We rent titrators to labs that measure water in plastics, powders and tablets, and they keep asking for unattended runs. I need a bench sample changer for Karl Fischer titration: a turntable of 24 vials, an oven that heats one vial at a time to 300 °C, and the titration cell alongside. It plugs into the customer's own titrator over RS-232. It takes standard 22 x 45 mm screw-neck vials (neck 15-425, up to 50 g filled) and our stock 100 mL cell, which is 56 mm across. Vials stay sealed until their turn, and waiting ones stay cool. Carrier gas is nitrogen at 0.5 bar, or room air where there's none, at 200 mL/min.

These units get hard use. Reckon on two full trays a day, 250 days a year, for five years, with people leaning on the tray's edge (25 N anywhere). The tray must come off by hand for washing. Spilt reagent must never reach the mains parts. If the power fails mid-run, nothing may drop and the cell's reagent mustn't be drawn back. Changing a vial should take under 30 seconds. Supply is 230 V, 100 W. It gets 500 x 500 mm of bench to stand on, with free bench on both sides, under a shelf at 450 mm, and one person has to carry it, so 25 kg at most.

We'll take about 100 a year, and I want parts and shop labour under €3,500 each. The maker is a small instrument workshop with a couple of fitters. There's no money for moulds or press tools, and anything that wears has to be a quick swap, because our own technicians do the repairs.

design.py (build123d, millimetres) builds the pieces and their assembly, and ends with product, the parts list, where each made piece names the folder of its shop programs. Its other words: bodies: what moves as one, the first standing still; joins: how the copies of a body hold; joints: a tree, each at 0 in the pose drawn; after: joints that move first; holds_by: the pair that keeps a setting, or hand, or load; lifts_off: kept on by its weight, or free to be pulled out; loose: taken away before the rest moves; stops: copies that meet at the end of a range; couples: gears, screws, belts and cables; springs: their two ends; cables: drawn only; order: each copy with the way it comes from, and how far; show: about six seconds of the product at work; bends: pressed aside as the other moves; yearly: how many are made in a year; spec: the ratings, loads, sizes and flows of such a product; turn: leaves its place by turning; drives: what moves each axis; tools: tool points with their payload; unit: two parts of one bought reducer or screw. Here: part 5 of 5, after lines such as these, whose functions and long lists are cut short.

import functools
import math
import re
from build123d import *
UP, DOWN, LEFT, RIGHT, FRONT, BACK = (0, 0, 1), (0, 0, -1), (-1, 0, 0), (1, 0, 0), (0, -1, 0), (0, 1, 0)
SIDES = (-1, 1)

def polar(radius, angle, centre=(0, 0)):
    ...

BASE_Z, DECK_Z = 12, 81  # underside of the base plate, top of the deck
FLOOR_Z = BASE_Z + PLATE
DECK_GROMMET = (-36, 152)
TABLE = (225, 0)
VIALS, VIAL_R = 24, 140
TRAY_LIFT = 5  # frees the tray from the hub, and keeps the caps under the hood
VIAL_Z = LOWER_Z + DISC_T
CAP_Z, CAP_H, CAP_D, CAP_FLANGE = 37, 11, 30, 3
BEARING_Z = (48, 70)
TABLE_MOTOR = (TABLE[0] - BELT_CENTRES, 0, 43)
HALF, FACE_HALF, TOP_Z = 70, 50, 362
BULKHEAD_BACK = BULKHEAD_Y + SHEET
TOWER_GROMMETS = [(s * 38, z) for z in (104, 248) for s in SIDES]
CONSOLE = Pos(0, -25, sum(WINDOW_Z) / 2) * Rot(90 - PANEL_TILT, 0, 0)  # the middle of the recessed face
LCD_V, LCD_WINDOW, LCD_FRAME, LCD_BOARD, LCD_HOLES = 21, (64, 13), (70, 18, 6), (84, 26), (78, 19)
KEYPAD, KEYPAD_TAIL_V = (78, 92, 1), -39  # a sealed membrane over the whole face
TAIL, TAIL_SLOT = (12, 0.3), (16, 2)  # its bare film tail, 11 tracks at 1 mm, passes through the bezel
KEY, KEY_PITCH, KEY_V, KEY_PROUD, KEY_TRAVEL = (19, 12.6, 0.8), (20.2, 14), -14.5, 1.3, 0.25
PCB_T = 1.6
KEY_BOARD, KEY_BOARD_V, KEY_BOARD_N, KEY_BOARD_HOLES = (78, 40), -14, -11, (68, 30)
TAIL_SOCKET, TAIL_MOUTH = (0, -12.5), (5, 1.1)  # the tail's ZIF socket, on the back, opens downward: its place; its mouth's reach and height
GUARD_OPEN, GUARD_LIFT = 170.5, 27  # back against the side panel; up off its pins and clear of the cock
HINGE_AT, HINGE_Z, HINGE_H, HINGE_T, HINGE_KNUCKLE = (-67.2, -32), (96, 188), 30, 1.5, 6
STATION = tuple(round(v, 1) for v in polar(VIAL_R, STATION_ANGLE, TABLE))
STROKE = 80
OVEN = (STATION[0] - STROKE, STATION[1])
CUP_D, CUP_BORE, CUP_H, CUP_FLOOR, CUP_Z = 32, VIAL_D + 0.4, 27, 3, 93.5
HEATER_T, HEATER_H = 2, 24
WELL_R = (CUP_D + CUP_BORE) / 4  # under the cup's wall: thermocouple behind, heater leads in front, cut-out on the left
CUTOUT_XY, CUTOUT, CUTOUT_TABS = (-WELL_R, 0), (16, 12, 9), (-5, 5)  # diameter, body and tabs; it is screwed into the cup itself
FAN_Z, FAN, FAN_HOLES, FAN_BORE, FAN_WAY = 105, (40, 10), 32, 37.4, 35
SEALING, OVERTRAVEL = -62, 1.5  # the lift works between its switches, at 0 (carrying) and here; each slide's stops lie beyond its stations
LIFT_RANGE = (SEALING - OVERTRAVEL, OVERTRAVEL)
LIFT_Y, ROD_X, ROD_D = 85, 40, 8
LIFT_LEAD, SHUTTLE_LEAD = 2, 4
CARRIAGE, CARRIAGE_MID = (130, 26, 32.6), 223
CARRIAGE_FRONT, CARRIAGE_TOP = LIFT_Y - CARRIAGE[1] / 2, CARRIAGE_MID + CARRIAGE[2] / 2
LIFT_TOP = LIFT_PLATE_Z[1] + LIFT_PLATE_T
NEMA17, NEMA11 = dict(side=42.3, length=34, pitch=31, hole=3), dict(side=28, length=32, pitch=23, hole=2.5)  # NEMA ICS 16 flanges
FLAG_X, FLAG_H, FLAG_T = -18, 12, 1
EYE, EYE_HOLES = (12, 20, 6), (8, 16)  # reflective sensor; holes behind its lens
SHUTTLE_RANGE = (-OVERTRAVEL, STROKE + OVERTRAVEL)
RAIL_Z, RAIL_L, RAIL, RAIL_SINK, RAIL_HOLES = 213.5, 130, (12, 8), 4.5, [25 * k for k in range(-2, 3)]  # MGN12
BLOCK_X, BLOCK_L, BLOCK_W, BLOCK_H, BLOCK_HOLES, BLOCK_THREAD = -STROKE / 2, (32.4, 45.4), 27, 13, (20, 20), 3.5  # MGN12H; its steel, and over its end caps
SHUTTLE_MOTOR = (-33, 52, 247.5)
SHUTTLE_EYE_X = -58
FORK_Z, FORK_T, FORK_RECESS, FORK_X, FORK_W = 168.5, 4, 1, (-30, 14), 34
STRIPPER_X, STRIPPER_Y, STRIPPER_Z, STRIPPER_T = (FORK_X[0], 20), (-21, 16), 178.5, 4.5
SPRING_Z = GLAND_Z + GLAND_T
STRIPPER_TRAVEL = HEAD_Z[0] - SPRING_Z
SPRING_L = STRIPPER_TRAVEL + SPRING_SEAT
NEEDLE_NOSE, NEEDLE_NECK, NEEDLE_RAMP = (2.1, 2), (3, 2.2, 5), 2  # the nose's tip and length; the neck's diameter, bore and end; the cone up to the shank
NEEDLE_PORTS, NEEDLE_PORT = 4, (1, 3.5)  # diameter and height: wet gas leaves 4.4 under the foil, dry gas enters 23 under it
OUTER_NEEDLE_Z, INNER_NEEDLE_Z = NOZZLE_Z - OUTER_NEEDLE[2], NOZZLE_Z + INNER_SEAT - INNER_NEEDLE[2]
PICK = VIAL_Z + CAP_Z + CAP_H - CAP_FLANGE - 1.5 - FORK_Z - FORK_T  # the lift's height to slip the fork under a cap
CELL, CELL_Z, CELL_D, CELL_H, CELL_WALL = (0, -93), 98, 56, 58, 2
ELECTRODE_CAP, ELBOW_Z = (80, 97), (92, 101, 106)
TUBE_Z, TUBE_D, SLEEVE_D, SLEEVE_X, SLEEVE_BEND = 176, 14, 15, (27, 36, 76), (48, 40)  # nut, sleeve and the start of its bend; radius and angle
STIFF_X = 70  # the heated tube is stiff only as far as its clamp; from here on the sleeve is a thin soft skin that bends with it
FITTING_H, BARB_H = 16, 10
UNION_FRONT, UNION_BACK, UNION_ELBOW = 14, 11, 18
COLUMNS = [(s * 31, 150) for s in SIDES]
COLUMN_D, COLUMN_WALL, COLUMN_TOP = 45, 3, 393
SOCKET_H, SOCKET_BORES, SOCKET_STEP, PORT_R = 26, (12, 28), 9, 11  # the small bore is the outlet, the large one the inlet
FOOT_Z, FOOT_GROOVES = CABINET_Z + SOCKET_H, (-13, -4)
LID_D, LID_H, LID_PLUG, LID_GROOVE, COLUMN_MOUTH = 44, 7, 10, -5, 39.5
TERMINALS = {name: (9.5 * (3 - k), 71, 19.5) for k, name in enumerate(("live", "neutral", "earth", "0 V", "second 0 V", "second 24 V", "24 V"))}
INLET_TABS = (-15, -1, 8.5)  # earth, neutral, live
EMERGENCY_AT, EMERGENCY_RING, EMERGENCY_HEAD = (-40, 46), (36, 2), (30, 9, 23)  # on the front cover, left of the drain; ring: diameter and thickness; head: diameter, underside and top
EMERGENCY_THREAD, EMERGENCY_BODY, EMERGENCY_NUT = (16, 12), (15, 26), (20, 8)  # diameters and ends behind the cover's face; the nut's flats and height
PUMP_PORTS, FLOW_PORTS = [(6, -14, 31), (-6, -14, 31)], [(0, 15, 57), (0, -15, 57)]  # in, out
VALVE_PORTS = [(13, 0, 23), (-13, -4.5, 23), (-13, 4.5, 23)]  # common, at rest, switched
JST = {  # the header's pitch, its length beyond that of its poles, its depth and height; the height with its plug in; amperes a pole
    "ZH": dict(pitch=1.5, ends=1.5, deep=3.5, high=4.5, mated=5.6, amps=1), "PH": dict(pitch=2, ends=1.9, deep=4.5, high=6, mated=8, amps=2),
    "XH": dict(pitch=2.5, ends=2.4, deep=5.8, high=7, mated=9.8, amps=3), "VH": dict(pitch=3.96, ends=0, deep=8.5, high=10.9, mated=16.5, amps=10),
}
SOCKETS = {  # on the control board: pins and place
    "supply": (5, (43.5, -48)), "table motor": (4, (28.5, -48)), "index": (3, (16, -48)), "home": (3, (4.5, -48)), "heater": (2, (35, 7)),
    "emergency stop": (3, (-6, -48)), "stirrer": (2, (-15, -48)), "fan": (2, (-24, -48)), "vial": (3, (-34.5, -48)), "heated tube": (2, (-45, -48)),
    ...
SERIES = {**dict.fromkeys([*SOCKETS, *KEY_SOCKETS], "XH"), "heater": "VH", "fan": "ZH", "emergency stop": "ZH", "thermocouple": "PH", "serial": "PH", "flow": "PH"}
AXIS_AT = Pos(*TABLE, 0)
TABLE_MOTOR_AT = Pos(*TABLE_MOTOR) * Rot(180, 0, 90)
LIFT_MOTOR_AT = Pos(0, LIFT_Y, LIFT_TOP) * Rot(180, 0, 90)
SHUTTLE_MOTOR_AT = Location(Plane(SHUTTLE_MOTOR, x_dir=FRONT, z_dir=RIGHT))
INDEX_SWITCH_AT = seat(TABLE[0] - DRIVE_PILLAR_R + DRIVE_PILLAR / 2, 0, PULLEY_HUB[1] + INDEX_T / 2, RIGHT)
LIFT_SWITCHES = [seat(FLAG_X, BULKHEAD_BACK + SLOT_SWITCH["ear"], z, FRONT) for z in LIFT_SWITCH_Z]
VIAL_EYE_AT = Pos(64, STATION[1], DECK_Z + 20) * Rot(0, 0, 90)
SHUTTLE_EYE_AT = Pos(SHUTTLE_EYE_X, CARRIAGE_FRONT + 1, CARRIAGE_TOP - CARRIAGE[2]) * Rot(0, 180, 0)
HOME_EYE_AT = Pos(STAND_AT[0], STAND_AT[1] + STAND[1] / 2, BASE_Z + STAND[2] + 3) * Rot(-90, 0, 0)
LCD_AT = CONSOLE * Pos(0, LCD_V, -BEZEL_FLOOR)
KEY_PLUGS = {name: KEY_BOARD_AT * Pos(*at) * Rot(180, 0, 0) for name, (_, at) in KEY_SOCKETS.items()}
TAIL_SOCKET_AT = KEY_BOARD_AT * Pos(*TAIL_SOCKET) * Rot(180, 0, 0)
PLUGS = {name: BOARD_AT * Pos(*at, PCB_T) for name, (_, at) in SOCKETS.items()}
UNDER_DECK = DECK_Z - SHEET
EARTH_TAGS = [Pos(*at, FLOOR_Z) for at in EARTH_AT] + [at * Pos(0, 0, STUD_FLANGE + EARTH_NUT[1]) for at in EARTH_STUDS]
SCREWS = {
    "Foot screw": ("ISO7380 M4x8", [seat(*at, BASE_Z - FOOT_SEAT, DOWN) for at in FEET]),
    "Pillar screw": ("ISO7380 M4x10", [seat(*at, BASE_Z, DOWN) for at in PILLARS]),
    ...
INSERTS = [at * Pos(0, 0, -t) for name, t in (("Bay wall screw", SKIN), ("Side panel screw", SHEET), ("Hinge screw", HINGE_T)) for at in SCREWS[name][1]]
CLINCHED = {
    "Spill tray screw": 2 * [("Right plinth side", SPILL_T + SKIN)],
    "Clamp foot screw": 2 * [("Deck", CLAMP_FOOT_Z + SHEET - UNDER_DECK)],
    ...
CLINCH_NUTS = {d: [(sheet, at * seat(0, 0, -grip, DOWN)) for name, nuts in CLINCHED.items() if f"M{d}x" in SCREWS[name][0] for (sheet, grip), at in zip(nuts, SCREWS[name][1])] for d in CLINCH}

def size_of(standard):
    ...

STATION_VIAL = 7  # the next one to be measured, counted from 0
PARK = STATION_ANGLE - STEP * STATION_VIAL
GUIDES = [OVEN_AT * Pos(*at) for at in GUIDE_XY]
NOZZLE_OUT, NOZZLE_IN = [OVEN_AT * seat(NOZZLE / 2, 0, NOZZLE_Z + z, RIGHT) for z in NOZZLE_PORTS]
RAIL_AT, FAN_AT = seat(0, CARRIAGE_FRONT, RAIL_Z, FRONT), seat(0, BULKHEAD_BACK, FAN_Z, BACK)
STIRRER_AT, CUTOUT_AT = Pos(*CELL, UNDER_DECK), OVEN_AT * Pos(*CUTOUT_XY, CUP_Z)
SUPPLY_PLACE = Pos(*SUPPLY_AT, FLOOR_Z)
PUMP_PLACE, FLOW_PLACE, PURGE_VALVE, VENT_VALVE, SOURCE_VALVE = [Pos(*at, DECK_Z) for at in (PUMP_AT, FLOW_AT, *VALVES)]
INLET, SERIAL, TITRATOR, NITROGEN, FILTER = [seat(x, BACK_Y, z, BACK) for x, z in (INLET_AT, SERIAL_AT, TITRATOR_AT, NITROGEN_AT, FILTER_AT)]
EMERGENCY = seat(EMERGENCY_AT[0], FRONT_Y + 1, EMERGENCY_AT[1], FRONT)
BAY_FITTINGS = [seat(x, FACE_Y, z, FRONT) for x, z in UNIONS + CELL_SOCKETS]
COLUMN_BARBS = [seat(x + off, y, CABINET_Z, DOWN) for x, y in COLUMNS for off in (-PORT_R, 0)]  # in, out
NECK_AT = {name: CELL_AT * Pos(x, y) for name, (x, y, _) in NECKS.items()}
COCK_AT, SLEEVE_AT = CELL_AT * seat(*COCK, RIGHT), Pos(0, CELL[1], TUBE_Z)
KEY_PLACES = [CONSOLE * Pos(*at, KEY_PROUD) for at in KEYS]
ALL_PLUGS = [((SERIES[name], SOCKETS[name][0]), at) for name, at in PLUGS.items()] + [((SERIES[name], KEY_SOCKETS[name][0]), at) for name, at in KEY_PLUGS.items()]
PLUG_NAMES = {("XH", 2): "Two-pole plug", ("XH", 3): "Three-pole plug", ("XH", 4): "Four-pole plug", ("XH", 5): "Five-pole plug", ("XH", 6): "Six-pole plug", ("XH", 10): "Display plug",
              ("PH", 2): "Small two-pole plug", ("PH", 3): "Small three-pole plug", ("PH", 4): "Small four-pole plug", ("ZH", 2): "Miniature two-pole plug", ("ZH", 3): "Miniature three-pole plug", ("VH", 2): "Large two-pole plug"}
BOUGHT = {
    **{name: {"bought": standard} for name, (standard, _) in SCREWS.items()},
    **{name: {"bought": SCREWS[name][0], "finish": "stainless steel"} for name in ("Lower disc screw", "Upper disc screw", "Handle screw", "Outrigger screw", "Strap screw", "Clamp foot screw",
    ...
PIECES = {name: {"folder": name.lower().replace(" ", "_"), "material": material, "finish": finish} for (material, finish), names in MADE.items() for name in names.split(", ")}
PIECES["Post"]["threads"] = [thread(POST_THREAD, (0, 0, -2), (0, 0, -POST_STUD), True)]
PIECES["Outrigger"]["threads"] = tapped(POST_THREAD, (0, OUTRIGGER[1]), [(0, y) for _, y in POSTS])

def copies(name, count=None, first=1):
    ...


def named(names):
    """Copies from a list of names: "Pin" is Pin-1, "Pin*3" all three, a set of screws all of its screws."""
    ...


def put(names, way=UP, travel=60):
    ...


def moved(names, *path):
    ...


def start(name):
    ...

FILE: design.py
def screwed(*names, only=None):
    """A step for each way that the screws of a set go in."""
    steps = []
    for name in names:
        ways = {}
        for k, at in enumerate(SCREWS[name][1], 1):
            if only is None or k in only:
                ways.setdefault(tuple(round(v, 4) for v in Plane(at).z_dir), []).append(f"{name}-{k}")
        for way, group in ways.items():
            steps += put(", ".join(group), way, size_of(SCREWS[name][0])[1] + 4)
    return steps


def group(name, *steps):
    return [{"group": name, "steps": sum(steps, [])}]


def joined(how, other, names):
    return [[copy, other, how] for copy in named(names)]

def clinch_nuts(sheet):
    """The clinch nuts of a sheet, each with the way that it comes from."""
    return [(f"{name}-{k}", tuple(round(v, 4) for v in Plane(at).z_dir))
            for d, name in ((3, "Small clinch nut"), (4, "Large clinch nut")) for k, (holder, at) in enumerate(CLINCH_NUTS[d], 1) if holder == sheet]


def clinched(sheet):
    """Starts a group with a sheet, and presses its nuts in."""
    nuts = clinch_nuts(sheet)
    return sum([put(", ".join(copy for copy, other in nuts if other == way), way, 10) for way in sorted({way for _, way in nuts})], start(sheet))


def paired(how, first, second, count):
    return [[a, b, how] for a, b in zip(copies(first, count), copies(second, count))]


VIAL_PARTS = ("Vial", "Vial ring", "Foil", "Cap washer", "Cap")
MEASURED = [f"{name}-{STATION_VIAL + 1}" for name in VIAL_PARTS]
CELL_PARTS = "Cell, Stir bar, Generator electrode, Detector electrode, Electrode cap*2, Drying tube, Bubbler, Bubbler elbow, Port nut, Port plug, Cock plug, Cock handle, Cock nut"
PLUG_COPIES = [f"{PLUG_NAMES[kind]}-{sum(other == kind for other, _ in ALL_PLUGS[:k + 1])}" for k, (kind, _) in enumerate(ALL_PLUGS)]
BOARD_PLUGS, KEY_BOARD_PLUGS = ", ".join(PLUG_COPIES[:len(PLUGS)]), ", ".join(PLUG_COPIES[len(PLUGS):] + ["Keypad socket-1"])
KEY_COPIES = copies("Key", 6) + ["Stop key-1", "Key-7", "Start key-1"]
FILLINGS = {1: "Silica gel-1", 2: "Zeolite-1"}
CONSOLE_OUT, CONSOLE_IN = tuple(Plane(CONSOLE).z_dir), tuple(-Plane(CONSOLE).z_dir)

HEAD_STEPS = group(
    "head", start("Head block"), put("Guide bush*2", DOWN, 30), put("Nozzle dowel*2", UP, 20), group("arm", start("Shuttle arm"), put("Shuttle nut", RIGHT, 20), screwed("Shuttle nut screw")), put("@arm", BACK, 40), screwed("Head screw"),
    put("Nozzle spring*2", DOWN), group("gland", start("Seal gland"), put("Face seal", DOWN, 20), put("Needle seal", UP, 20), put("Needle guide", UP, 20)),
    group("nozzle cover", start("Nozzle cover"), put("@gland", UP, 20), put("Gland plate", UP, 20), put("Fork", DOWN, 20), screwed("Fork screw")),
    put("@nozzle cover", DOWN, 40), put("Guide screw*2"), put("Nozzle insulator*2"),
    group("nozzle", start("Nozzle body"), put("Inner needle", DOWN), put("Outer needle", DOWN)), put("@nozzle"), screwed("Nozzle screw"), put("Heated tube fitting, Barb-5", RIGHT, 30))
LIFT_STEPS = group(
    "lift", start("Carriage"), put("Ball bush*2"), put("Bush circlip*2", DOWN, 20), put("Bush circlip-3, Bush circlip-4", UP, 20), put("Lift flag", BACK, 20), screwed("Flag screw"),
    put("Rail, Rail block", FRONT, 30), [{**screwed("Rail screw", only=(1, 2))[0], "aside": {"Rail block-1": [STROKE, 0, 0]}}], screwed("Rail screw", only=(3, 4, 5)),
    put("Shuttle bracket", FRONT), screwed("Shuttle bracket screw"), put("Shuttle motor, Shuttle lead screw", LEFT, 110), screwed("Shuttle motor screw"),
    put("Shuttle sensor", DOWN), screwed("Shuttle eye screw"), HEAD_STEPS, put("@head", RIGHT, 130), screwed("Arm screw"), put("Stop pin", FRONT, 30),
    put("Lift nut"), screwed("Lift nut screw"), put("Guide rod*2", UP, 140), put("Buffer*2", DOWN, 20), put("Buffer-3, Buffer-4", UP, 20),
    group("lift foot", start("Lift plate-1"), put("Oven dowel*2", DOWN, 20)), put("@lift foot", DOWN, 20),
    group("lift motor", start("Lift plate-2"), put("Lift motor, Lift lead screw", UP, 110), screwed("Lift motor screw")), put("@lift motor", UP, 120), screwed("Rod set screw"))

ORDER = sum([
    start("Base plate"), put("Rubber foot*4", DOWN, 20), screwed("Foot screw"), put("Pillar*8"), screwed("Pillar screw"),
    put("Beam", DOWN, 20), put("Beam washer*4", DOWN, 20), screwed("Beam screw"), put("Wire holder*2"),
    put("Power supply", UP, 80), screwed("Supply screw"), put("Earth tag*4", UP, 80), put("Earth washer*4", UP, 80), screwed("Earth screw"),
    group("outrigger", start("Outrigger"), put("Post*2"), put("Post pad*2"),
          group("foot 1", start("Levelling foot-1"), put("Foot nut-1")), group("foot 2", start("Levelling foot-2"), put("Foot nut-2")), put("@foot 1", DOWN, 30), put("@foot 2", DOWN, 30)),
    put("@outrigger"), screwed("Outrigger screw"), put("Cover block*4"), screwed("Low block screw"), put("Drive pillar*2"), screwed("Drive pillar screw", only=(1, 2)),
    # Each bearing is pressed on the bare spindle by its inner ring; the housing then slides over both.
    group("spindle", start("Spindle"), put("Bearing outer ring-2, Bearing inner ring-2", DOWN, 80), put("Inner spacer", DOWN), put("Bearing spacer", DOWN),
          put("Bearing outer ring-1, Bearing inner ring-1", DOWN), put("Spindle circlip", DOWN, 40), put("Bearing housing", DOWN, 80), put("Drive plate", DOWN, 70), put("Bearing cap"), screwed("Quill screw"),
          group("pulley", start("Table pulley"), put("Index wheel"), screwed("Index screw")), put("@pulley", DOWN, 40), screwed("Pulley set screw"),
          [{"put": ["Belt-1"], "in_place": "wound"}]),  # hung round the pulley, in the open
    put("@spindle", UP, 80), screwed("Drive plate screw", only=(1, 2)),
    group("table motor", start("Motor saddle"), put("Table motor, Table motor shaft"), screwed("Table motor screw"), put("Pinion", DOWN, 30), screwed("Pinion set screw")),
    moved("@table motor", (25, 0, 0), (0, 0, 80)), put("Saddle washer*4", UP, 80), screwed("Saddle screw"),  # the pinion drops into the belt's loop, and is drawn back until that is taut
    group("index switch", start("Drive pillar-3"), put("Index switch", RIGHT, 20), screwed("Index switch screw")), moved("@index switch", (-30, 0, 0), (0, 0, 100)),
    screwed("Drive pillar screw", "Drive plate screw", only=(3,)),
    put("Inner post, Sensor stand", UP, 100), screwed("Inner post screw", "Stand screw"), put("Post pad-3"),
    put("Drive housing", UP, 120), put("Low cover", UP, 120), screwed("Housing screw", "Low cover screw"), put("Home sensor", BACK, 30), screwed("Home eye screw"),
    group("hub", start("Hub"), put("Drive pin")), put("@hub"), screwed("Hub screw"),
    group("front cover", start("Front cover"), put("Emergency stop, Emergency stop head", FRONT, 40), put("Emergency stop nut", BACK, 40)),
    put("@front cover", FRONT, 80), screwed("Front cover screw"), put("Left plinth side", LEFT, 30), group("right side", clinched("Right plinth side")), put("@right side", UP, 90), screwed("Side cover screw"),
    put("Spill tray", RIGHT, 20), screwed("Spill tray screw"),
    group("deck", clinched("Deck"), put("Deck collar", UP, 20), put("Earth stud-1", UP, 20), put("Earth nut-1", UP, 20), put("Earth tag-5", UP, 20), put("Earth lock nut-1", UP, 20),
          put("Deck grommet"), put("Dam"), put("Stirrer motor, Stirrer shaft", DOWN), screwed("Stirrer screw"),
          group("magnets", start("Magnet carrier"), put("Magnet*2")), put("@magnets"), screwed("Carrier set screw"),
          group("holder", start("Cell holder"), put("Holder seal", DOWN, 20)), put("@holder"), screwed("Holder screw"),
          put("Oven spacer*3, Oven bush*2"), put("Oven floor"), put("Oven pillar*3"), put("Oven washer*3", DOWN, 20), screwed("Oven foot screw"), put("Lagging"),
          group("cup", start("Oven cup"), put("Heater", DOWN), put("Thermocouple", DOWN)), put("@cup"), put("Thermal cut-out", DOWN), put("Oven can"), put("Insulating ring"), put("Oven gasket"),
          put("Sensor standoff*2"), screwed("Eye standoff screw"), put("Vial sensor"), screwed("Vial eye screw"),
          group("bulkhead", clinched("Bulkhead"), put("Board standoff*4", FRONT, 30), put("Tower grommet*4", FRONT, 30), put("Lift switch*2", BACK, 30), screwed("Lift switch screw"),
                put("Switch nut*4", FRONT, 20), put("Fan, Fan rotor", BACK, 30), screwed("Fan screw")),
          put("@bulkhead"), screwed("Bulkhead screw"), put("Oven lid"), screwed("Oven lid screw"), LIFT_STEPS, moved("@lift", (0, 0, 6), (0, -15, 0), (0, 0, 260)), screwed("Lift plate screw"),
          put("Air pump, Flow controller, Valve*3"), screwed("Gas unit screw"),
          group("bay wall", clinched("Bay wall"), put("Union-1, Elbow union, Cell socket*2", FRONT, 30), put("Panel nut*4", BACK, 30)), put("@bay wall", UP, 180), screwed("Bay foot screw")),
    put("@deck", UP, 80), screwed("Deck screw"),
    group("left panel", start("Left side panel"), put("Insert-1, Insert-2, Insert-9, Insert-10, Insert-11, Insert-12", FRONT, 20), put("Insert-5, Insert-6", BACK, 20),
          put("Hinge pin leaf*2", FRONT, 20), screwed("Hinge screw")),
    group("right panel", start("Right side panel"), put("Insert-3, Insert-4", FRONT, 20), put("Insert-7, Insert-8", BACK, 20)),
    put("@left panel", LEFT), moved("@right panel", (35, 0, 0), (0, 0, 290)), screwed("Side panel screw", "Bay wall screw"),
    group("control board", start("Control board"), put(BOARD_PLUGS, BACK, 20)), moved("@control board", (0, 15, 0), (0, 0, 240)), screwed("Board screw"),
    group("console", start("Control cover"), put("Bezel stud*4", BACK, 20),
          group("bezel", start("Bezel"), put("Keypad, Keypad window, " + ", ".join(KEY_COPIES), CONSOLE_OUT, 20), put("Display, Display glass", CONSOLE_IN, 30), screwed("Display screw"),
                group("key board", start("Key board"), put(KEY_BOARD_PLUGS, CONSOLE_IN, 20)), put("@key board", CONSOLE_IN, 30), screwed("Key board screw")),
          put("@bezel", BACK, 40), put("Bezel nut*4", BACK, 20)),
    put("@console", UP, 140), screwed("Control cover screw"),
    group("rear panel", clinched("Rear panel"), put("Earth stud-2", FRONT, 20), put("Earth nut-2", FRONT, 20), put("Earth tag-6", FRONT, 20), put("Earth lock nut-2", FRONT, 20),
          put("Serial socket, Titrator socket, Union-2, Air filter", BACK, 50), screwed("Serial screw"), put("Serial nut*2", FRONT, 20),
          put("Panel nut-5, Panel nut-6, Panel nut-7", FRONT, 20), put("Column socket*2"), screwed("Column screw"), put("Relief valve*2", DOWN, 20), put("Barb*4", DOWN, 20)),
    put("@rear panel", BACK, 140), screwed("Shelf screw", "Rear panel screw"),
    put("Mains inlet", BACK, 50), screwed("Inlet screw"),  # its three leads reach out through the cut-out, and are pushed on its tabs there
    put("Cabinet side-1", LEFT, 30), put("Cabinet side-2", RIGHT, 30), screwed("Cabinet screw"),
    *[group(f"column {k}", start(f"Column foot-{k}"), put(f"Inlet seal-{k}, Outlet seal-{k}", DOWN, 20), put(f"Riser-{k}"), put(f"Filter plug-{k}", UP, 20), put(f"Column tube-{k}", UP, 130),
            put(f"Sponge-{k}", UP, 130), put(filling, UP, 130), group(f"lid {k}", start(f"Column lid-{k}"), put(f"Lid seal-{k}", DOWN, 20)), put(f"@lid {k}", UP, 30))
      + put(f"@column {k}") for k, filling in FILLINGS.items()],
    group("tray", start("Upper disc"), put("Handle collar*2"), put("Handle"), screwed("Handle screw"), put("Disc spacer*6", DOWN, 20), screwed("Upper disc screw"),
          put("Centre bush, Drive bush", DOWN, 20), put("Lower disc", DOWN, 20), screwed("Lower disc screw"),
          *[group(f"cap {k}", start(f"Cap-{k}"), put(f"Cap washer-{k}", DOWN, 20), put(f"Foil-{k}", DOWN, 20))
            + group(f"vial {k}", start(f"Vial-{k}"), put(f"Vial ring-{k}", UP, 20), put(f"@cap {k}", UP, 20)) + put(f"@vial {k}") for k in range(1, VIALS + 1)]),
    group("shield", clinched("Shield plate")), put("@shield", UP, 220), screwed("Shield screw"),
    group("clamp", start("Clamp foot"), put("Clamp post"), screwed("Clamp post screw")),
    put("Clamp spacer*2"), put("@clamp", UP, 100), screwed("Clamp foot screw"),
    group("clamp block", start("Clamp block"), put("Clamp stem", DOWN, 20), screwed("Clamp set screw")), put("@clamp block"), put("Thumb screw", RIGHT, 10),
    put("Heated tube sleeve", UP, 80), put("Clamp strap"), screwed("Strap screw"), group("hood", start("Hood wall"), put("Hood top")), put("@hood", UP, 130), screwed("Hood screw"),
    # The cell goes in as it does after each washing: with the hood on and the sleeve slid back, which is then locked through the hood.
    [{**moved(CELL_PARTS, (0, 0, 10), (0, -130, 0))[0], "aside": {"Heated tube sleeve-1": [6, 0, 0]}}], screwed("Sleeve set screw"),
    group("guard", start("Guard wall"), put("Guard lid"), put("Guard catch", DOWN, 20), put("Hinge eye leaf*2", LEFT, 20), screwed("Guard screw"), put("Guard nut*4", RIGHT, 20)),
    moved("@guard", (0, 0, GUARD_LIFT), (0, -130, 0)), moved("@tray", (0, 0, TRAY_LIFT), (320, 0, 0)),  # these two come off again by hand
], [])

JOINS = [
    *joined("press", "Post-1", "Post pad-1"), *joined("press", "Post-2", "Post pad-2"), *joined("press", "Inner post-1", "Post pad-3"),
    *joined("press", "Hub-1", "Drive pin"), *joined("rests", "Hub-1", "Lower disc"), *joined("snap", "Spindle-1", "Spindle circlip"),
    *joined("press", "Spindle-1", "Bearing inner ring*2"),
    *[[copy, "Lower disc-1", "rests"] for copy in copies("Vial", VIALS) if copy not in MEASURED],
    *joined("snap", "Deck-1", "Deck grommet"), *joined("snap", "Bulkhead-1", "Tower grommet*4"), *joined("press", "Bulkhead-1", "Board standoff*4"),
    *joined("weld", "Control cover-1", "Bezel stud*4"), *joined("weld", "Deck-1", "Earth stud-1, Deck collar"), *joined("weld", "Rear panel-1", "Earth stud-2"),
    *[[copy, sheet + "-1", "press"] for sheet in sorted({sheet for nuts in CLINCHED.values() for sheet, _ in nuts}) for copy, _ in clinch_nuts(sheet)],
    *joined("glue", "Beam-1", "Wire holder*2"), *joined("glue", "Deck-1", "Dam"),
    *[[f"Insert-{k}", "Right side panel-1" if at.position.X > 0 else "Left side panel-1", "press"] for k, at in enumerate(INSERTS, 1)],  # pressed in hot, so that the plastic melts round them
    *joined("solder", "Control board-1", BOARD_PLUGS), *joined("solder", "Key board-1", KEY_BOARD_PLUGS),
    *joined("glue", "Bezel-1", "Keypad"),
    *paired("glue", "Column tube", "Column foot", 2), *paired("glue", "Riser", "Column foot", 2),
    *paired("press", "Filter plug", "Riser", 2),
    *[[f"Buffer-{k}", f"Guide rod-{2 - k % 2}", "press"] for k in range(1, 5)], *[[f"Bush circlip-{k}", f"Ball bush-{2 - k % 2}", "snap"] for k in range(1, 5)],
    *joined("press", "Carriage-1", "Stop pin"), *joined("press", "Lift plate-1", "Oven dowel*2"), *joined("press", "Head block-1", "Guide bush*2, Nozzle dowel*2"),
    *joined("braze", "Nozzle body-1", "Outer needle, Inner needle"), *joined("braze", "Outer needle-1", "Inner needle"),
    *joined("glue", "Magnet carrier-1", "Magnet*2"), *joined("rests", "Cell holder-1", "Cell"),
    *joined("rests", "Sponge-1", "Silica gel"), *joined("rests", "Sponge-2", "Zeolite"), *paired("press", "Sponge", "Column tube", 2),
    *joined("press", "Cock plug-1", "Cock handle"),
    *joined("press", "Bubbler-1", "Heated tube sleeve"),  # the tube's nut squeezes a ferrule on the glass
    *joined("glue", "Guard wall-1", "Guard lid"), *joined("glue", "Guard lid-1", "Guard catch"), *joined("glue", "Hood wall-1", "Hood top"),
]


def spot(at, x=0, y=0, z=0):
    return tuple((at * Pos(x, y, z)).position)


def cable(d, finish, *corners, cores=1):
    """Straight runs between corners, each bent to four diameters where there is room. A corner that isn't on the frame names its body first."""
    bodies = [c[0] if isinstance(c[0], str) else "frame" for c in corners]
    points = [Vector(c[-3:]) for c in corners]
    runs = [b - a for a, b in zip(points, points[1:])]
    ways = [run.normalized() for run in runs]
    wanted = [0] + [4 * d * math.tan(math.radians(a.get_angle(b)) / 2) for a, b in zip(ways, ways[1:])] + [0]
    room = [min(1, run.length / (a + b + 1e-9)) for run, a, b in zip(runs, wanted, wanted[1:])]
    through = [(bodies[0], points[0], ways[0])]
    for k in range(1, len(points) - 1):
        back = wanted[k] * min(room[k - 1], room[k])
        through += [(bodies[k], points[k] - ways[k - 1] * back, ways[k - 1]), (bodies[k], points[k] + ways[k] * back, ways[k])]
    through.append((bodies[-1], points[-1], ways[-1]))
    apart = [p for p, q in zip(through, through[1:]) if (p[1] - q[1]).length > 0.3] + through[-1:]
    return {"d": d, "finish": finish, "cores": cores, "through": [[body, [round(v, 2) for v in at], [round(v, 3) for v in way]] for body, at, way in apart]}


def loop(d, finish, *points):
    """A free length that swings with the head: (body, point) or (body, point, direction)."""
    return {"d": d, "finish": finish, "through": [[body, *[[round(v, 2) for v in p] for p in rest]] for body, *rest in points]}


def on_plug(name, pole=0, rise=0):
    """Where a wire leaves a plug, so many pitches from its middle; or a place straight out from there."""
    size = JST[SERIES[name]]
    return spot({**PLUGS, **KEY_PLUGS}[name], pole * size["pitch"], 0, size["mated"] + rise)


def lead(name, y, *corners):
    """A cable with a core for each pole of a plug on the control board; it leaves the plug for a corner at that y."""
    (x, _, z), poles = on_plug(name), SOCKETS[name][0]
    finish = {"thermocouple": GLASS_BRAID, "heated tube": PINK}.get(name, GREY)
    return cable(2.2 if poles > 3 else 2, finish, on_plug(name), (x, y, z), *corners, cores=poles)


def down_deck(x, y, z):
    """Down through the deck's grommet, in a lane off its middle."""
    return [(DECK_GROMMET[0] + x, DECK_GROMMET[1] + y, level) for level in (DECK_Z + 17, z)]


def into_tower(grommet, x, z, back, front):
    """Forward through a grommet of the bulkhead, in a lane off its middle."""
    return [(TOWER_GROMMETS[grommet][0] + x, y, TOWER_GROMMETS[grommet][1] + z) for y in (back, front)]


def onto(at, port, rise):
    """Straight down onto a terminal or nipple."""
    x, y, z = spot(at, *port)
    return (x, y, z + rise), (x, y, z)


def behind(at, deep, lead):
    """Straight into the back of a panel fitting."""
    return spot(at, z=-deep - lead), spot(at, z=-deep)


def terminal(name, z):
    return onto(SUPPLY_PLACE, TERMINALS[name], z - FLOOR_Z - TERMINALS[name][2])


def inlet_tab(k, lead):
    return spot(INLET, INLET_TABS[k], 0, -32), spot(INLET, INLET_TABS[k], 0, -32 - lead)


def column_port(k, z):
    x, y, tip = spot(COLUMN_BARBS[k], z=BARB_H)
    return (x, y, z), (x, y, tip)


HEATER_LEADS = [(OVEN[0] + s * 1.2, OVEN[1] - WELL_R) for s in SIDES]
SLEEVE_END = (*polar(SLEEVE_BEND[0], SLEEVE_BEND[1] - 90, (SLEEVE_X[2], CELL[1] + SLEEVE_BEND[0])), TUBE_Z)
SLEEVE_WAY = (*polar(1, SLEEVE_BEND[1]), 0)
MAINS_BARREL, SUPPLY_BARREL, REAR_LEAD_BARREL, DECK_LEAD_BARREL, DECK_BARREL, REAR_BARREL = [spot(at, -17, 0, 2.3) for at in EARTH_TAGS]
CUTOUT_TIPS = [spot(CUTOUT_AT, 0, y, -CUTOUT[1] - CUTOUT[2]) for y in CUTOUT_TABS]
TAG_Z = MAINS_BARREL[2]
GREY, RED, BLACK, EARTH, GLASS_BRAID, PTFE_TUBE, PINK = "grey rubber", "red rubber", "black rubber", "#8fb52a rubber", "white rubber", "#d9d4ea plastic", "#e6a3a3 rubber"

# Mains, 100 to 240 V, 1.2 A: inlet, fuse and two-pole switch, to the power supply. The inlet's three leads are long enough to draw it out of the rear panel.
#   Its earth goes to a screw of its own in the base plate, under a toothed washer; supply, deck and rear panel each have their own lead and screw.
# 24 V, 6.5 A, from the power supply to the control board: four wires in a five-pole plug, behind a 5 A fuse. It is 3.4 A at most, as the board's program keeps the heater off while a stepper is powered; together they would take 4.7 A.
#   Always on: fan (a low-side MOSFET, two cores) and flow controller (24 V, set point and reading, four cores).
#   The emergency stop's two cores carry the current of the power relay's coil, and a break in them clears the latch too.
#     They take the outer poles of a three-pole plug that fits no other socket; its middle pole stays empty.
#   Through the power relay, which a latch on the board holds off from a press of Stop, or a break in its core, until Start is pressed:
#     table and lift motors (1.3 A) and shuttle motor (0.67 A): an A4988 driver each, four cores;
#     heater (2.1 A): a power MOSFET, and in series the thermal cut-out on the oven's cup;
#     heated tube (0.6 A), pump, stirrer, source and purge valve: a low-side MOSFET each, two cores;
#     vent valve (0.08 A): straight on this rail, two cores, so that it drops with the relay.
# 5 V, 0.5 A, from the board's converter: processor and latch; index, home, vial, shuttle and both lift sensors (three cores each); thermocouple amplifier;
#   RS-232C driver; key board, keypad and display (I2C, the stop line and the start line, six cores).
# The electrodes' leads pass through to the titrator's socket.
# Gas: air filter and pump, or nitrogen union; source valve; flow controller; vent valve; silica gel; zeolite; purge valve; then either elbow union, nozzle, vial,
#   heated tube and bubbler, or the left union and straight to the bubbler.
#   At rest, after Stop or a power cut, the vent valve opens the columns to the air and the purge valve joins them to the nozzle:
#   a vial that cools on the needles draws dry air, and no reagent from the cell.
CABLES = [
    cable(2.2, "brown rubber", *inlet_tab(2, 12), (32, 150, 56), (52, 150, 56), (50, 192, 47), *terminal("live", 47)),
    cable(2.2, "blue rubber", *inlet_tab(1, 12), (21, 140, 62), (42, 140, 66), (40, 180, 66), (24, 182, 58), (23.5, 192, 47), *terminal("neutral", 47)),
    cable(2.2, EARTH, *inlet_tab(0, 12), (8, 140, 56), (-8, 140, 56), (-4, 200, 56), (-4, MAINS_BARREL[1], 44), (-4, MAINS_BARREL[1], TAG_Z), MAINS_BARREL),
    cable(2.2, EARTH, *terminal("earth", 47)[::-1], (0, 204, 45), (-2, SUPPLY_BARREL[1], TAG_Z), SUPPLY_BARREL),
    cable(2.2, EARTH, REAR_BARREL, (-49, *REAR_BARREL[1:]), (-53, 200, 52), (-53, 150, 52), (-61, 150, 36), (-58, 196, 26), (-46, REAR_LEAD_BARREL[1], TAG_Z), REAR_LEAD_BARREL),
    cable(2.2, EARTH, DECK_BARREL, (-19, *DECK_BARREL[1:]), *down_deck(6, -3, 60), (-44, 180, 58), (-43, 206, 50), (-43, DECK_LEAD_BARREL[1], TAG_Z), DECK_LEAD_BARREL),
    *[cable(1.6, colour, on_plug("supply", pole), on_plug("supply", pole, 22 + 2 * pole), *down_deck(*lane, z), *terminal(name, z))
      for colour, pole, lane, z, name in ((RED, 2, (-7, 2), 62, "24 V"), (RED, 1, (-6, 4), 65, "second 24 V"), (BLACK, -1, (-4, 6), 68, "second 0 V"), (BLACK, -2, (-1.5, 7), 71, "0 V"))],
    cable(1.8, GLASS_BRAID, on_plug("heater", 0.5), on_plug("heater", 0.5, 23), *down_deck(2, 6, 53), (-40, 110, 53), (*CUTOUT_TIPS[1][:2], 53), CUTOUT_TIPS[1]),
    cable(1.8, GLASS_BRAID, CUTOUT_TIPS[0], (*CUTOUT_TIPS[0][:2], 60), (HEATER_LEADS[0][0] - 1, HEATER_LEADS[0][1], 60), (*HEATER_LEADS[0], CUP_Z - HEATER_T)),
    cable(1.8, GLASS_BRAID, on_plug("heater", -0.5), on_plug("heater", -0.5, 21), *down_deck(4, 4.5, 50), (-25, 110, 50), (HEATER_LEADS[1][0], 26, 50),
          (*HEATER_LEADS[1], 78), (*HEATER_LEADS[1], CUP_Z - HEATER_T)),
    lead("table motor", 146, *down_deck(0, -6, 67), (-36, 115, 67), (63, 70, 71), (63, 0, 71), spot(TABLE_MOTOR_AT, 0, -NEMA17["side"] / 2, -28)),
    lead("index", 148, *down_deck(4, -4, 62), (-32, 118, 62), (60, 62, 62), (61, 35, 32), (150, 35, 32), (187.5, 18, 32), spot(INDEX_SWITCH_AT, -4, -3.15, 1.5)),
    lead("home", 152, *down_deck(6, 0, 57), (-30, 122, 57), (64, 58, 57), (64, 31, 31.5), (104, 31, 31.5), (126, 18, 31.5), spot(HOME_EYE_AT, 0, EYE[1], 3)),
    lead("stirrer", 155, *down_deck(1, 1.5, 54), (-4, 60, 54), (0, -60, 54), spot(STIRRER_AT, 0, 12.2, -25)),
    cable(2, GREY, on_plug("emergency stop"), on_plug("emergency stop", rise=28.8), *down_deck(-3, 2, 62), (EMERGENCY_AT[0], -90, 62), *behind(EMERGENCY, EMERGENCY_BODY[1], 15), cores=2),
    lead("thermocouple", 150, (30, 144, 128), (-30, 143, 112), *down_deck(-5, -3, 71), (-41, 125, 71), (OVEN[0], OVEN[1] + WELL_R, 66), (OVEN[0], OVEN[1] + WELL_R, CUP_Z - 6)),
    lead("fan", 141, (30, 141, 116), (30, 114, 116), spot(FAN_AT, FAN[0] / 2, -11, 5)),
    lead("vial", 143, *into_tower(1, -2, 1, 143, 92), (48, 70, 104), spot(VIAL_EYE_AT, EYE[0] / 2, 16, 3)),
    lead("heated tube", 143, *into_tower(1, 2, -1, 143, 98), (63.5, 80, 88), (63.5, 2, 88), (60, 2, 172), (100, -8, 172), (126, -36, 172), (135, -72, 171),
          (118, -93, 171), (105, -90.5, 171)),
    lead("source valve", 207, *onto(SOURCE_VALVE, (0, 0, 42), 14)),
    lead("purge valve", 166, *onto(PURGE_VALVE, (0, 0, 42), 14)),
    lead("vent valve", 154, (-11, 160, 136), (-13, 184, 136), *onto(VENT_VALVE, (0, 0, 42), 13)),
    lead("flow", 160, *onto(FLOW_PLACE, (0, 0, 50), 32)),
    lead("pump", 160, *onto(PUMP_PLACE, (0, 10, 54), 17)),
    lead("lift bottom", 141, (-22, 141, 131), (FLAG_X, 111, 131), spot(LIFT_SWITCHES[0], 0, -3.15, 1)),
    lead("lift top", 141, (FLAG_X, 141, 251), (FLAG_X, 111, 251), spot(LIFT_SWITCHES[1], 0, 3.15, 1)),
    lead("serial", 165, *behind(SERIAL, 10, 20)),
    lead("lift motor", 140, *into_tower(3, -2.5, 1, 140, 98.5), (35.5, 98.5, 272), (34, 85, 286), spot(LIFT_MOTOR_AT, 0, -NEMA17["side"] / 2, -28)),
    lead("panel", 143, *into_tower(3, 2.5, 1, 143, 98.5), (40.5, 98.5, 300), (20, 30, 290), on_plug("control", rise=20), on_plug("control")),
    cable(1.2, GREY, on_plug("display"), on_plug("display", rise=8), spot(LCD_AT, 0, 9.5, -26), spot(LCD_AT, 0, 9.5, -LCD_FRAME[2] - PCB_T - 6), cores=10),
    cable(TAIL[1], GREY, *[spot(CONSOLE, 0, KEYPAD_TAIL_V - slack, n) for slack, n in ((0, 0), (0, -5), (5, -7), (5, KEY_BOARD_N - TAIL_MOUTH[1]))], spot(TAIL_SOCKET_AT, 0, *TAIL_MOUTH), cores=11),
    lead("shuttle motor", 146, *into_tower(2, 2.5, 1, 144, 98.5), (-35.5, 98.5, 335), ("carriage", -59, 52, 320), ("carriage", *spot(SHUTTLE_MOTOR_AT, 0, -NEMA11["side"] / 2, -26))),
    lead("shuttle home", 143, *into_tower(2, -2.5, 1, 143, 98.5), (-40.5, 98.5, 330), ("carriage", -60, 85, 315), ("carriage", -60, 85, 262), ("carriage", SHUTTLE_EYE_X, 102.5, 246),
         ("carriage", *spot(SHUTTLE_EYE_AT, 0, EYE[1] + 9.5, EYE[2] / 2)), ("carriage", *spot(SHUTTLE_EYE_AT, 0, EYE[1], EYE[2] / 2))),
    *[cable(2, BLACK, *behind(BAY_FITTINGS[2 + k], 10, 14)[::-1], (-61 + 2.5 * k, 15, 112), (-61 + 2.5 * k, 70, 107), *into_tower(0, 5 * k - 2.5, 2.5, 120, 94)[::-1], (-57 + 2.5 * k, 140, 112), (-57 + 2.5 * k, 175, 150),
            *behind(TITRATOR, 10, 22), cores=2) for k in (0, 1)],
    cable(3, BLACK, *onto(NECK_AT["generator"], (0, 0, ELECTRODE_CAP[1]), 13)[::-1], (-38, -84, 204), (-49, -70, 160), (-48, -66, 122), spot(BAY_FITTINGS[2], z=30), spot(BAY_FITTINGS[2], z=14), cores=2),
    cable(3, BLACK, *onto(NECK_AT["detector"], (0, 0, ELECTRODE_CAP[1]), 11)[::-1], (-30, -104, 200), (-47, -84, 175), (-46, -72, 140), spot(BAY_FITTINGS[3], z=28), spot(BAY_FITTINGS[3], z=14), cores=2),
    cable(3, PTFE_TUBE, *behind(FILTER, UNION_BACK, 47)[::-1], *onto(PUMP_PLACE, PUMP_PORTS[0], 25)),
    cable(3, PTFE_TUBE, *onto(PUMP_PLACE, PUMP_PORTS[1], 62)[::-1], *onto(SOURCE_VALVE, VALVE_PORTS[1], 70)),
    cable(3, PTFE_TUBE, *behind(NITROGEN, UNION_BACK, 14)[::-1], *onto(SOURCE_VALVE, VALVE_PORTS[2], 25)),
    cable(3, PTFE_TUBE, *onto(SOURCE_VALVE, VALVE_PORTS[0], 47)[::-1], *onto(FLOW_PLACE, FLOW_PORTS[0], 13)),
    cable(3, PTFE_TUBE, *onto(FLOW_PLACE, FLOW_PORTS[1], 29)[::-1], *onto(VENT_VALVE, VALVE_PORTS[2], 56)),
    cable(3, PTFE_TUBE, *onto(VENT_VALVE, VALVE_PORTS[0], 38)[::-1], *column_port(0, 215)),
    cable(3, PTFE_TUBE, *column_port(1, 228)[::-1], *column_port(2, 228)),
    cable(3, PTFE_TUBE, *column_port(3, 215)[::-1], *onto(PURGE_VALVE, VALVE_PORTS[0], 75)),
    cable(3, PTFE_TUBE, *onto(PURGE_VALVE, VALVE_PORTS[1], 14)[::-1], (-50, 150, 110), *into_tower(0, 2.5, -2.5, 125, 94), (-57, 68, 94), (-57, 15, 94), (-15, -6, 100), (27, -4, 140), *behind(BAY_FITTINGS[1], UNION_BACK, 15)),
    cable(3, PTFE_TUBE, *onto(PURGE_VALVE, VALVE_PORTS[2], 26)[::-1], (-50, 166, 128), (-54, 146, 104), *into_tower(0, -2.5, -2.5, 125, 96), (-62, 72, 99), (-62, 5, 99), (-45, -4, 150), *behind(BAY_FITTINGS[0], UNION_BACK, 15)),
    cable(3, PTFE_TUBE, spot(BAY_FITTINGS[0], z=UNION_FRONT), spot(BAY_FITTINGS[0], z=UNION_FRONT + 22), (-26, -76, 198), (-14, -93, 202), spot(NECK_AT["bubbler"], -10, 0, ELBOW_Z[1])),
    loop(3, PTFE_TUBE, ("frame", spot(BAY_FITTINGS[1], UNION_ELBOW, 0, UNION_FRONT), RIGHT), ("frame", (90, -40, 190)), ("frame", (122, 0, 212)), ("head", (75, 42, 232)), ("head", spot(NOZZLE_IN, z=BARB_H), LEFT)),
    loop(TUBE_D, PINK, ("frame", spot(SLEEVE_AT, STIFF_X), RIGHT), ("frame", spot(SLEEVE_AT, SLEEVE_X[2]), RIGHT), ("frame", SLEEVE_END, SLEEVE_WAY), ("frame", (125, -40, 183)), ("frame", (104, 12, 198)),
         ("head", spot(NOZZLE_OUT, z=FITTING_H), LEFT)),
]

CARRY_R = 4000
CARRY = math.degrees(2 * math.asin(STROKE / 2 / CARRY_R))
CARRY_AT = AXIS_AT * Rot(0, 0, -PARK) * Pos(STATION[0] - STROKE / 2 - TABLE[0], STATION[1] - CARRY_R)
FORK_RISE = FORK_Z + FORK_T - FORK_RECESS - (VIAL_Z + CAP_Z + CAP_H - CAP_FLANGE)  # the vial's rise with the lift at 0
SEATED = CUP_Z + CUP_FLOOR - VIAL_Z  # the vial's rise as it stands in the oven
TOUCH = VIAL_Z + SEATED + CAP_Z + CAP_H - STRIPPER_Z  # the lift's height as the nozzle cover meets the cap

product = {
    "name": "Multiple sample changer for Karl Fischer titration, 24 vials",
    "yearly": 100,
    "pieces": {**PIECES, **BOUGHT},
    "bodies": {
        "frame": ["Base plate-1"],
        "table": named("Spindle, Spindle circlip, Bearing inner ring*2, Inner spacer, Hub, Hub screw, Drive pin, Table pulley, Pulley set screw, Index wheel, Index screw, Lower disc, Upper disc, "
                       "Disc spacer*6, Centre bush, Drive bush, Lower disc screw, Upper disc screw, Handle, Handle collar*2, Handle screw")
                 + [copy for name in VIAL_PARTS for copy in copies(name, VIALS) if copy not in MEASURED],
        "vial": MEASURED,
        "pinion": named("Table motor shaft, Pinion, Pinion set screw"),
        "carriage": named("Carriage, Ball bush*2, Bush circlip*4, Lift nut, Lift nut screw, Lift flag, Flag screw, Rail, Rail screw, Stop pin, Shuttle bracket, Shuttle bracket screw, "
                          "Shuttle motor, Shuttle motor screw, Shuttle sensor, Shuttle eye screw"),
        "lift screw": ["Lift lead screw-1"],
        "head": named("Rail block, Shuttle arm, Arm screw, Shuttle nut, Shuttle nut screw, Head block, Head screw, Guide bush*2, Nozzle dowel*2, Nozzle insulator*2, Nozzle body, Outer needle, "
                      "Inner needle, Nozzle screw, Heated tube fitting, Barb-5"),
        "shuttle screw": ["Shuttle lead screw-1"],
        "nozzle cover": named("Nozzle cover, Seal gland, Face seal, Needle seal, Needle guide, Gland plate, Guide screw*2, Nozzle spring*2, Fork, Fork screw"),
        "stirrer": named("Stirrer shaft, Magnet carrier, Carrier set screw, Magnet*2"),
        "fan": ["Fan rotor-1"],
        "cock": named("Cock plug, Cock handle, Cock nut"),
        "guard": named("Guard wall, Guard lid, Guard catch, Hinge eye leaf*2, Guard screw, Guard nut*4"),
        **{f"column {k}": [f"{name}-{k}" for name in ("Column foot", "Inlet seal", "Outlet seal", "Column tube", "Riser", "Filter plug", "Sponge")] + [filling] for k, filling in FILLINGS.items()},
        **{f"lid {k}": [f"Column lid-{k}", f"Lid seal-{k}"] for k in FILLINGS},
        **{f"key {k}": [key] for k, key in enumerate(KEY_COPIES, 1)},
    },
    "joins": JOINS,

    "joints": [
        {"name": "table", "type": "hinge", "on": "frame", "moves": "table", "at": [*TABLE, BEARING_Z[1]], "axis": UP},
        {"name": "pinion", "type": "hinge", "on": "frame", "moves": "pinion", "at": TABLE_MOTOR, "axis": UP},
        {"name": "lift", "type": "slide", "on": "frame", "moves": "carriage", "at": [0, LIFT_Y, CARRIAGE_MID], "axis": UP, "range": LIFT_RANGE,
         "after": {"nozzle cover": TOUCH - LIFT_RANGE[0]}},  # on the way down the sprung cover gives way: on the vial's cap or, with no vial, as the fork meets the oven
        {"name": "lift screw", "type": "hinge", "on": "frame", "moves": "lift screw", "at": [0, LIFT_Y, LIFT_TOP], "axis": UP},
        {"name": "shuttle", "type": "slide", "on": "carriage", "moves": "head", "at": [BLOCK_X, CARRIAGE_FRONT, RAIL_Z], "axis": RIGHT, "range": SHUTTLE_RANGE},
        {"name": "shuttle screw", "type": "hinge", "on": "carriage", "moves": "shuttle screw", "at": SHUTTLE_MOTOR, "axis": RIGHT},
        {"name": "nozzle cover", "type": "slide", "on": "head", "moves": "nozzle cover", "at": [*OVEN, STRIPPER_Z], "axis": UP, "range": [0, STRIPPER_TRAVEL]},
        {"name": "stirrer", "type": "hinge", "on": "frame", "moves": "stirrer", "at": [*CELL, UNDER_DECK], "axis": UP},
        {"name": "fan", "type": "hinge", "on": "frame", "moves": "fan", "at": [0, BULKHEAD_BACK, FAN_Z], "axis": BACK},
        {"name": "cock", "type": "hinge", "on": "frame", "moves": "cock", "at": spot(COCK_AT), "axis": RIGHT, "range": [0, 90], "holds_by": ["Cock plug-1", "Cell-1"]},
        {"name": "guard", "type": "hinge", "on": "frame", "moves": "guard", "at": [*HINGE_AT, HINGE_Z[0]], "axis": DOWN, "range": [0, GUARD_OPEN], "lifts_off": True, "holds_by": "hand"},
        *[{"name": f"column {k}", "type": "slide", "on": "frame", "moves": f"column {k}", "at": [*at, FOOT_Z], "axis": UP, "range": [0, 2 * SOCKET_STEP], "loose": True} for k, at in enumerate(COLUMNS, 1)],
        *[{"name": f"lid {k}", "type": "slide", "on": f"column {k}", "moves": f"lid {k}", "at": [*at, COLUMN_TOP], "axis": UP, "range": [0, LID_PLUG + 2], "loose": True} for k, at in enumerate(COLUMNS, 1)],
        *[{"name": f"key {k}", "type": "slide", "on": "frame", "moves": f"key {k}", "at": spot(at), "axis": CONSOLE_IN, "range": [0, KEY_TRAVEL]} for k, at in enumerate(KEY_PLACES, 1)],
        {"name": "vial", "type": "turn-slide", "on": "table", "moves": "vial", "at": [CARRY_AT.position.X, CARRY_AT.position.Y, VIAL_Z], "axis": UP,
         "range": {"slide": [0, TOP_Z], "turn": [0, CARRY]}, "loose": True},
    ],
    "stops": [
        {"joint": "lift", "at": LIFT_RANGE[0], "between": ["Ball bush-1", "Buffer-1"]}, {"joint": "lift", "at": LIFT_RANGE[1], "between": ["Ball bush-1", "Buffer-3"]},
        {"joint": "shuttle", "at": SHUTTLE_RANGE[0], "between": ["Shuttle arm-1", "Shuttle bracket-1"]}, {"joint": "shuttle", "at": SHUTTLE_RANGE[1], "between": ["Shuttle arm-1", "Stop pin-1"]},
        {"joint": "nozzle cover", "at": 0, "between": ["Guide screw-1", "Guide bush-1"]}, {"joint": "nozzle cover", "at": STRIPPER_TRAVEL, "between": ["Gland plate-1", "Head block-1"]},
        {"joint": "guard", "at": 0, "between": ["Guard catch-1", "Bay wall-1"]}, {"joint": "guard", "at": GUARD_OPEN, "between": ["Guard screw-1", "Left side panel-1"]},
    ],
    "couples": [
        {"follows": "pinion", "drive": "table", "between": ["Pinion-1", "Table pulley-1"], "belt": "Belt-1"},
        {"follows": "lift screw", "drive": "lift", "ratio": -360 / LIFT_LEAD, "between": ["Lift lead screw-1", "Lift nut-1"], "unit": True},
        {"follows": "shuttle screw", "drive": "shuttle", "ratio": -360 / SHUTTLE_LEAD, "between": ["Shuttle lead screw-1", "Shuttle nut-1"], "unit": True},
    ],
    "springs": [{"copy": f"Nozzle spring-{k}", "from": ["nozzle cover", spot(at, z=SPRING_Z)], "to": ["head", spot(at, z=SPRING_Z + SPRING_L)]} for k, at in enumerate(GUIDES, 1)],
    "bends": [[MEASURED[2], "Inner needle-1"], [MEASURED[2], "Outer needle-1"]],  # the needles pierce the foil
    # Peak figures are each stepper's holding torque through its belt or screw (the lift's: the thrust that its motor is sold for); rated ones are half of that.
    "drives": [
        {"joint": "table", "by": ["Table motor-1", "Table motor shaft-1"], "rated": 0.75, "peak": 1.5, "speed": 30},
        {"joint": "lift", "by": ["Lift motor-1", "Lift lead screw-1"], "rated": 60, "peak": 120, "speed": 20},
        {"joint": "shuttle", "by": ["Shuttle motor-1", "Shuttle lead screw-1"], "rated": 19, "peak": 38, "speed": 40},
        {"joint": "stirrer", "by": ["Stirrer motor-1", "Stirrer shaft-1"], "rated": 0.003, "peak": 0.01, "speed": 3600},
        {"joint": "fan", "by": ["Fan-1", "Fan rotor-1"], "rated": 0.001, "peak": 0.002, "speed": 36000},
    ],
    "tools": [{"on": "Fork-1", "at": [*OVEN, FORK_Z + FORK_T], "payload_kg": 0.05}, {"on": "Lower disc-1", "at": [*TABLE, VIAL_Z], "payload_kg": 0.5}],
    "cables": CABLES,
    "order": ORDER,
    "show": [
        {"move": {"table": PARK, "shuttle": 45, "stirrer": 180}, "seconds": 0.7},
        {"move": {"lift": PICK}, "seconds": 0.6},
        {"move": {"shuttle": STROKE}, "seconds": 0.5},
        {"move": {"lift": -FORK_RISE}, "seconds": 0.1},
        {"move": {"lift": 0, "vial.slide": FORK_RISE}, "seconds": 0.7},
        {"move": {"shuttle": 0, "vial.turn": CARRY}, "seconds": 0.9},
        {"move": {"lift": SEATED - FORK_RISE, "vial.slide": SEATED}, "seconds": 0.6},
        {"move": {"lift": TOUCH}, "seconds": 0.1},
        {"move": {"lift": SEALING, "nozzle cover": TOUCH - SEALING}, "seconds": 0.6},
        {"move": {"stirrer": 1440, "fan": 1440}, "seconds": 1.2, "steady": True},
    ],
    "spec": {"size": [452, 400, None], "grams": 20500, "volts": 230, "watts": 100, "hot": {"Heater-1": 300},
             "flows": [{"of": "nitrogen", "bar": 0.5, "in": spot(NOZZLE_IN, z=BARB_H - 1), "out": [*OVEN, INNER_NEEDLE_Z + 2], "bore": 1.2},
                       {"of": "nitrogen", "bar": 0.05, "in": [OVEN[0] + NEEDLE_NECK[0] / 2 - 0.2, OVEN[1], OUTER_NEEDLE_Z + NEEDLE_PORT[1]], "out": spot(NOZZLE_OUT, z=FITTING_H - 1)}]},
}
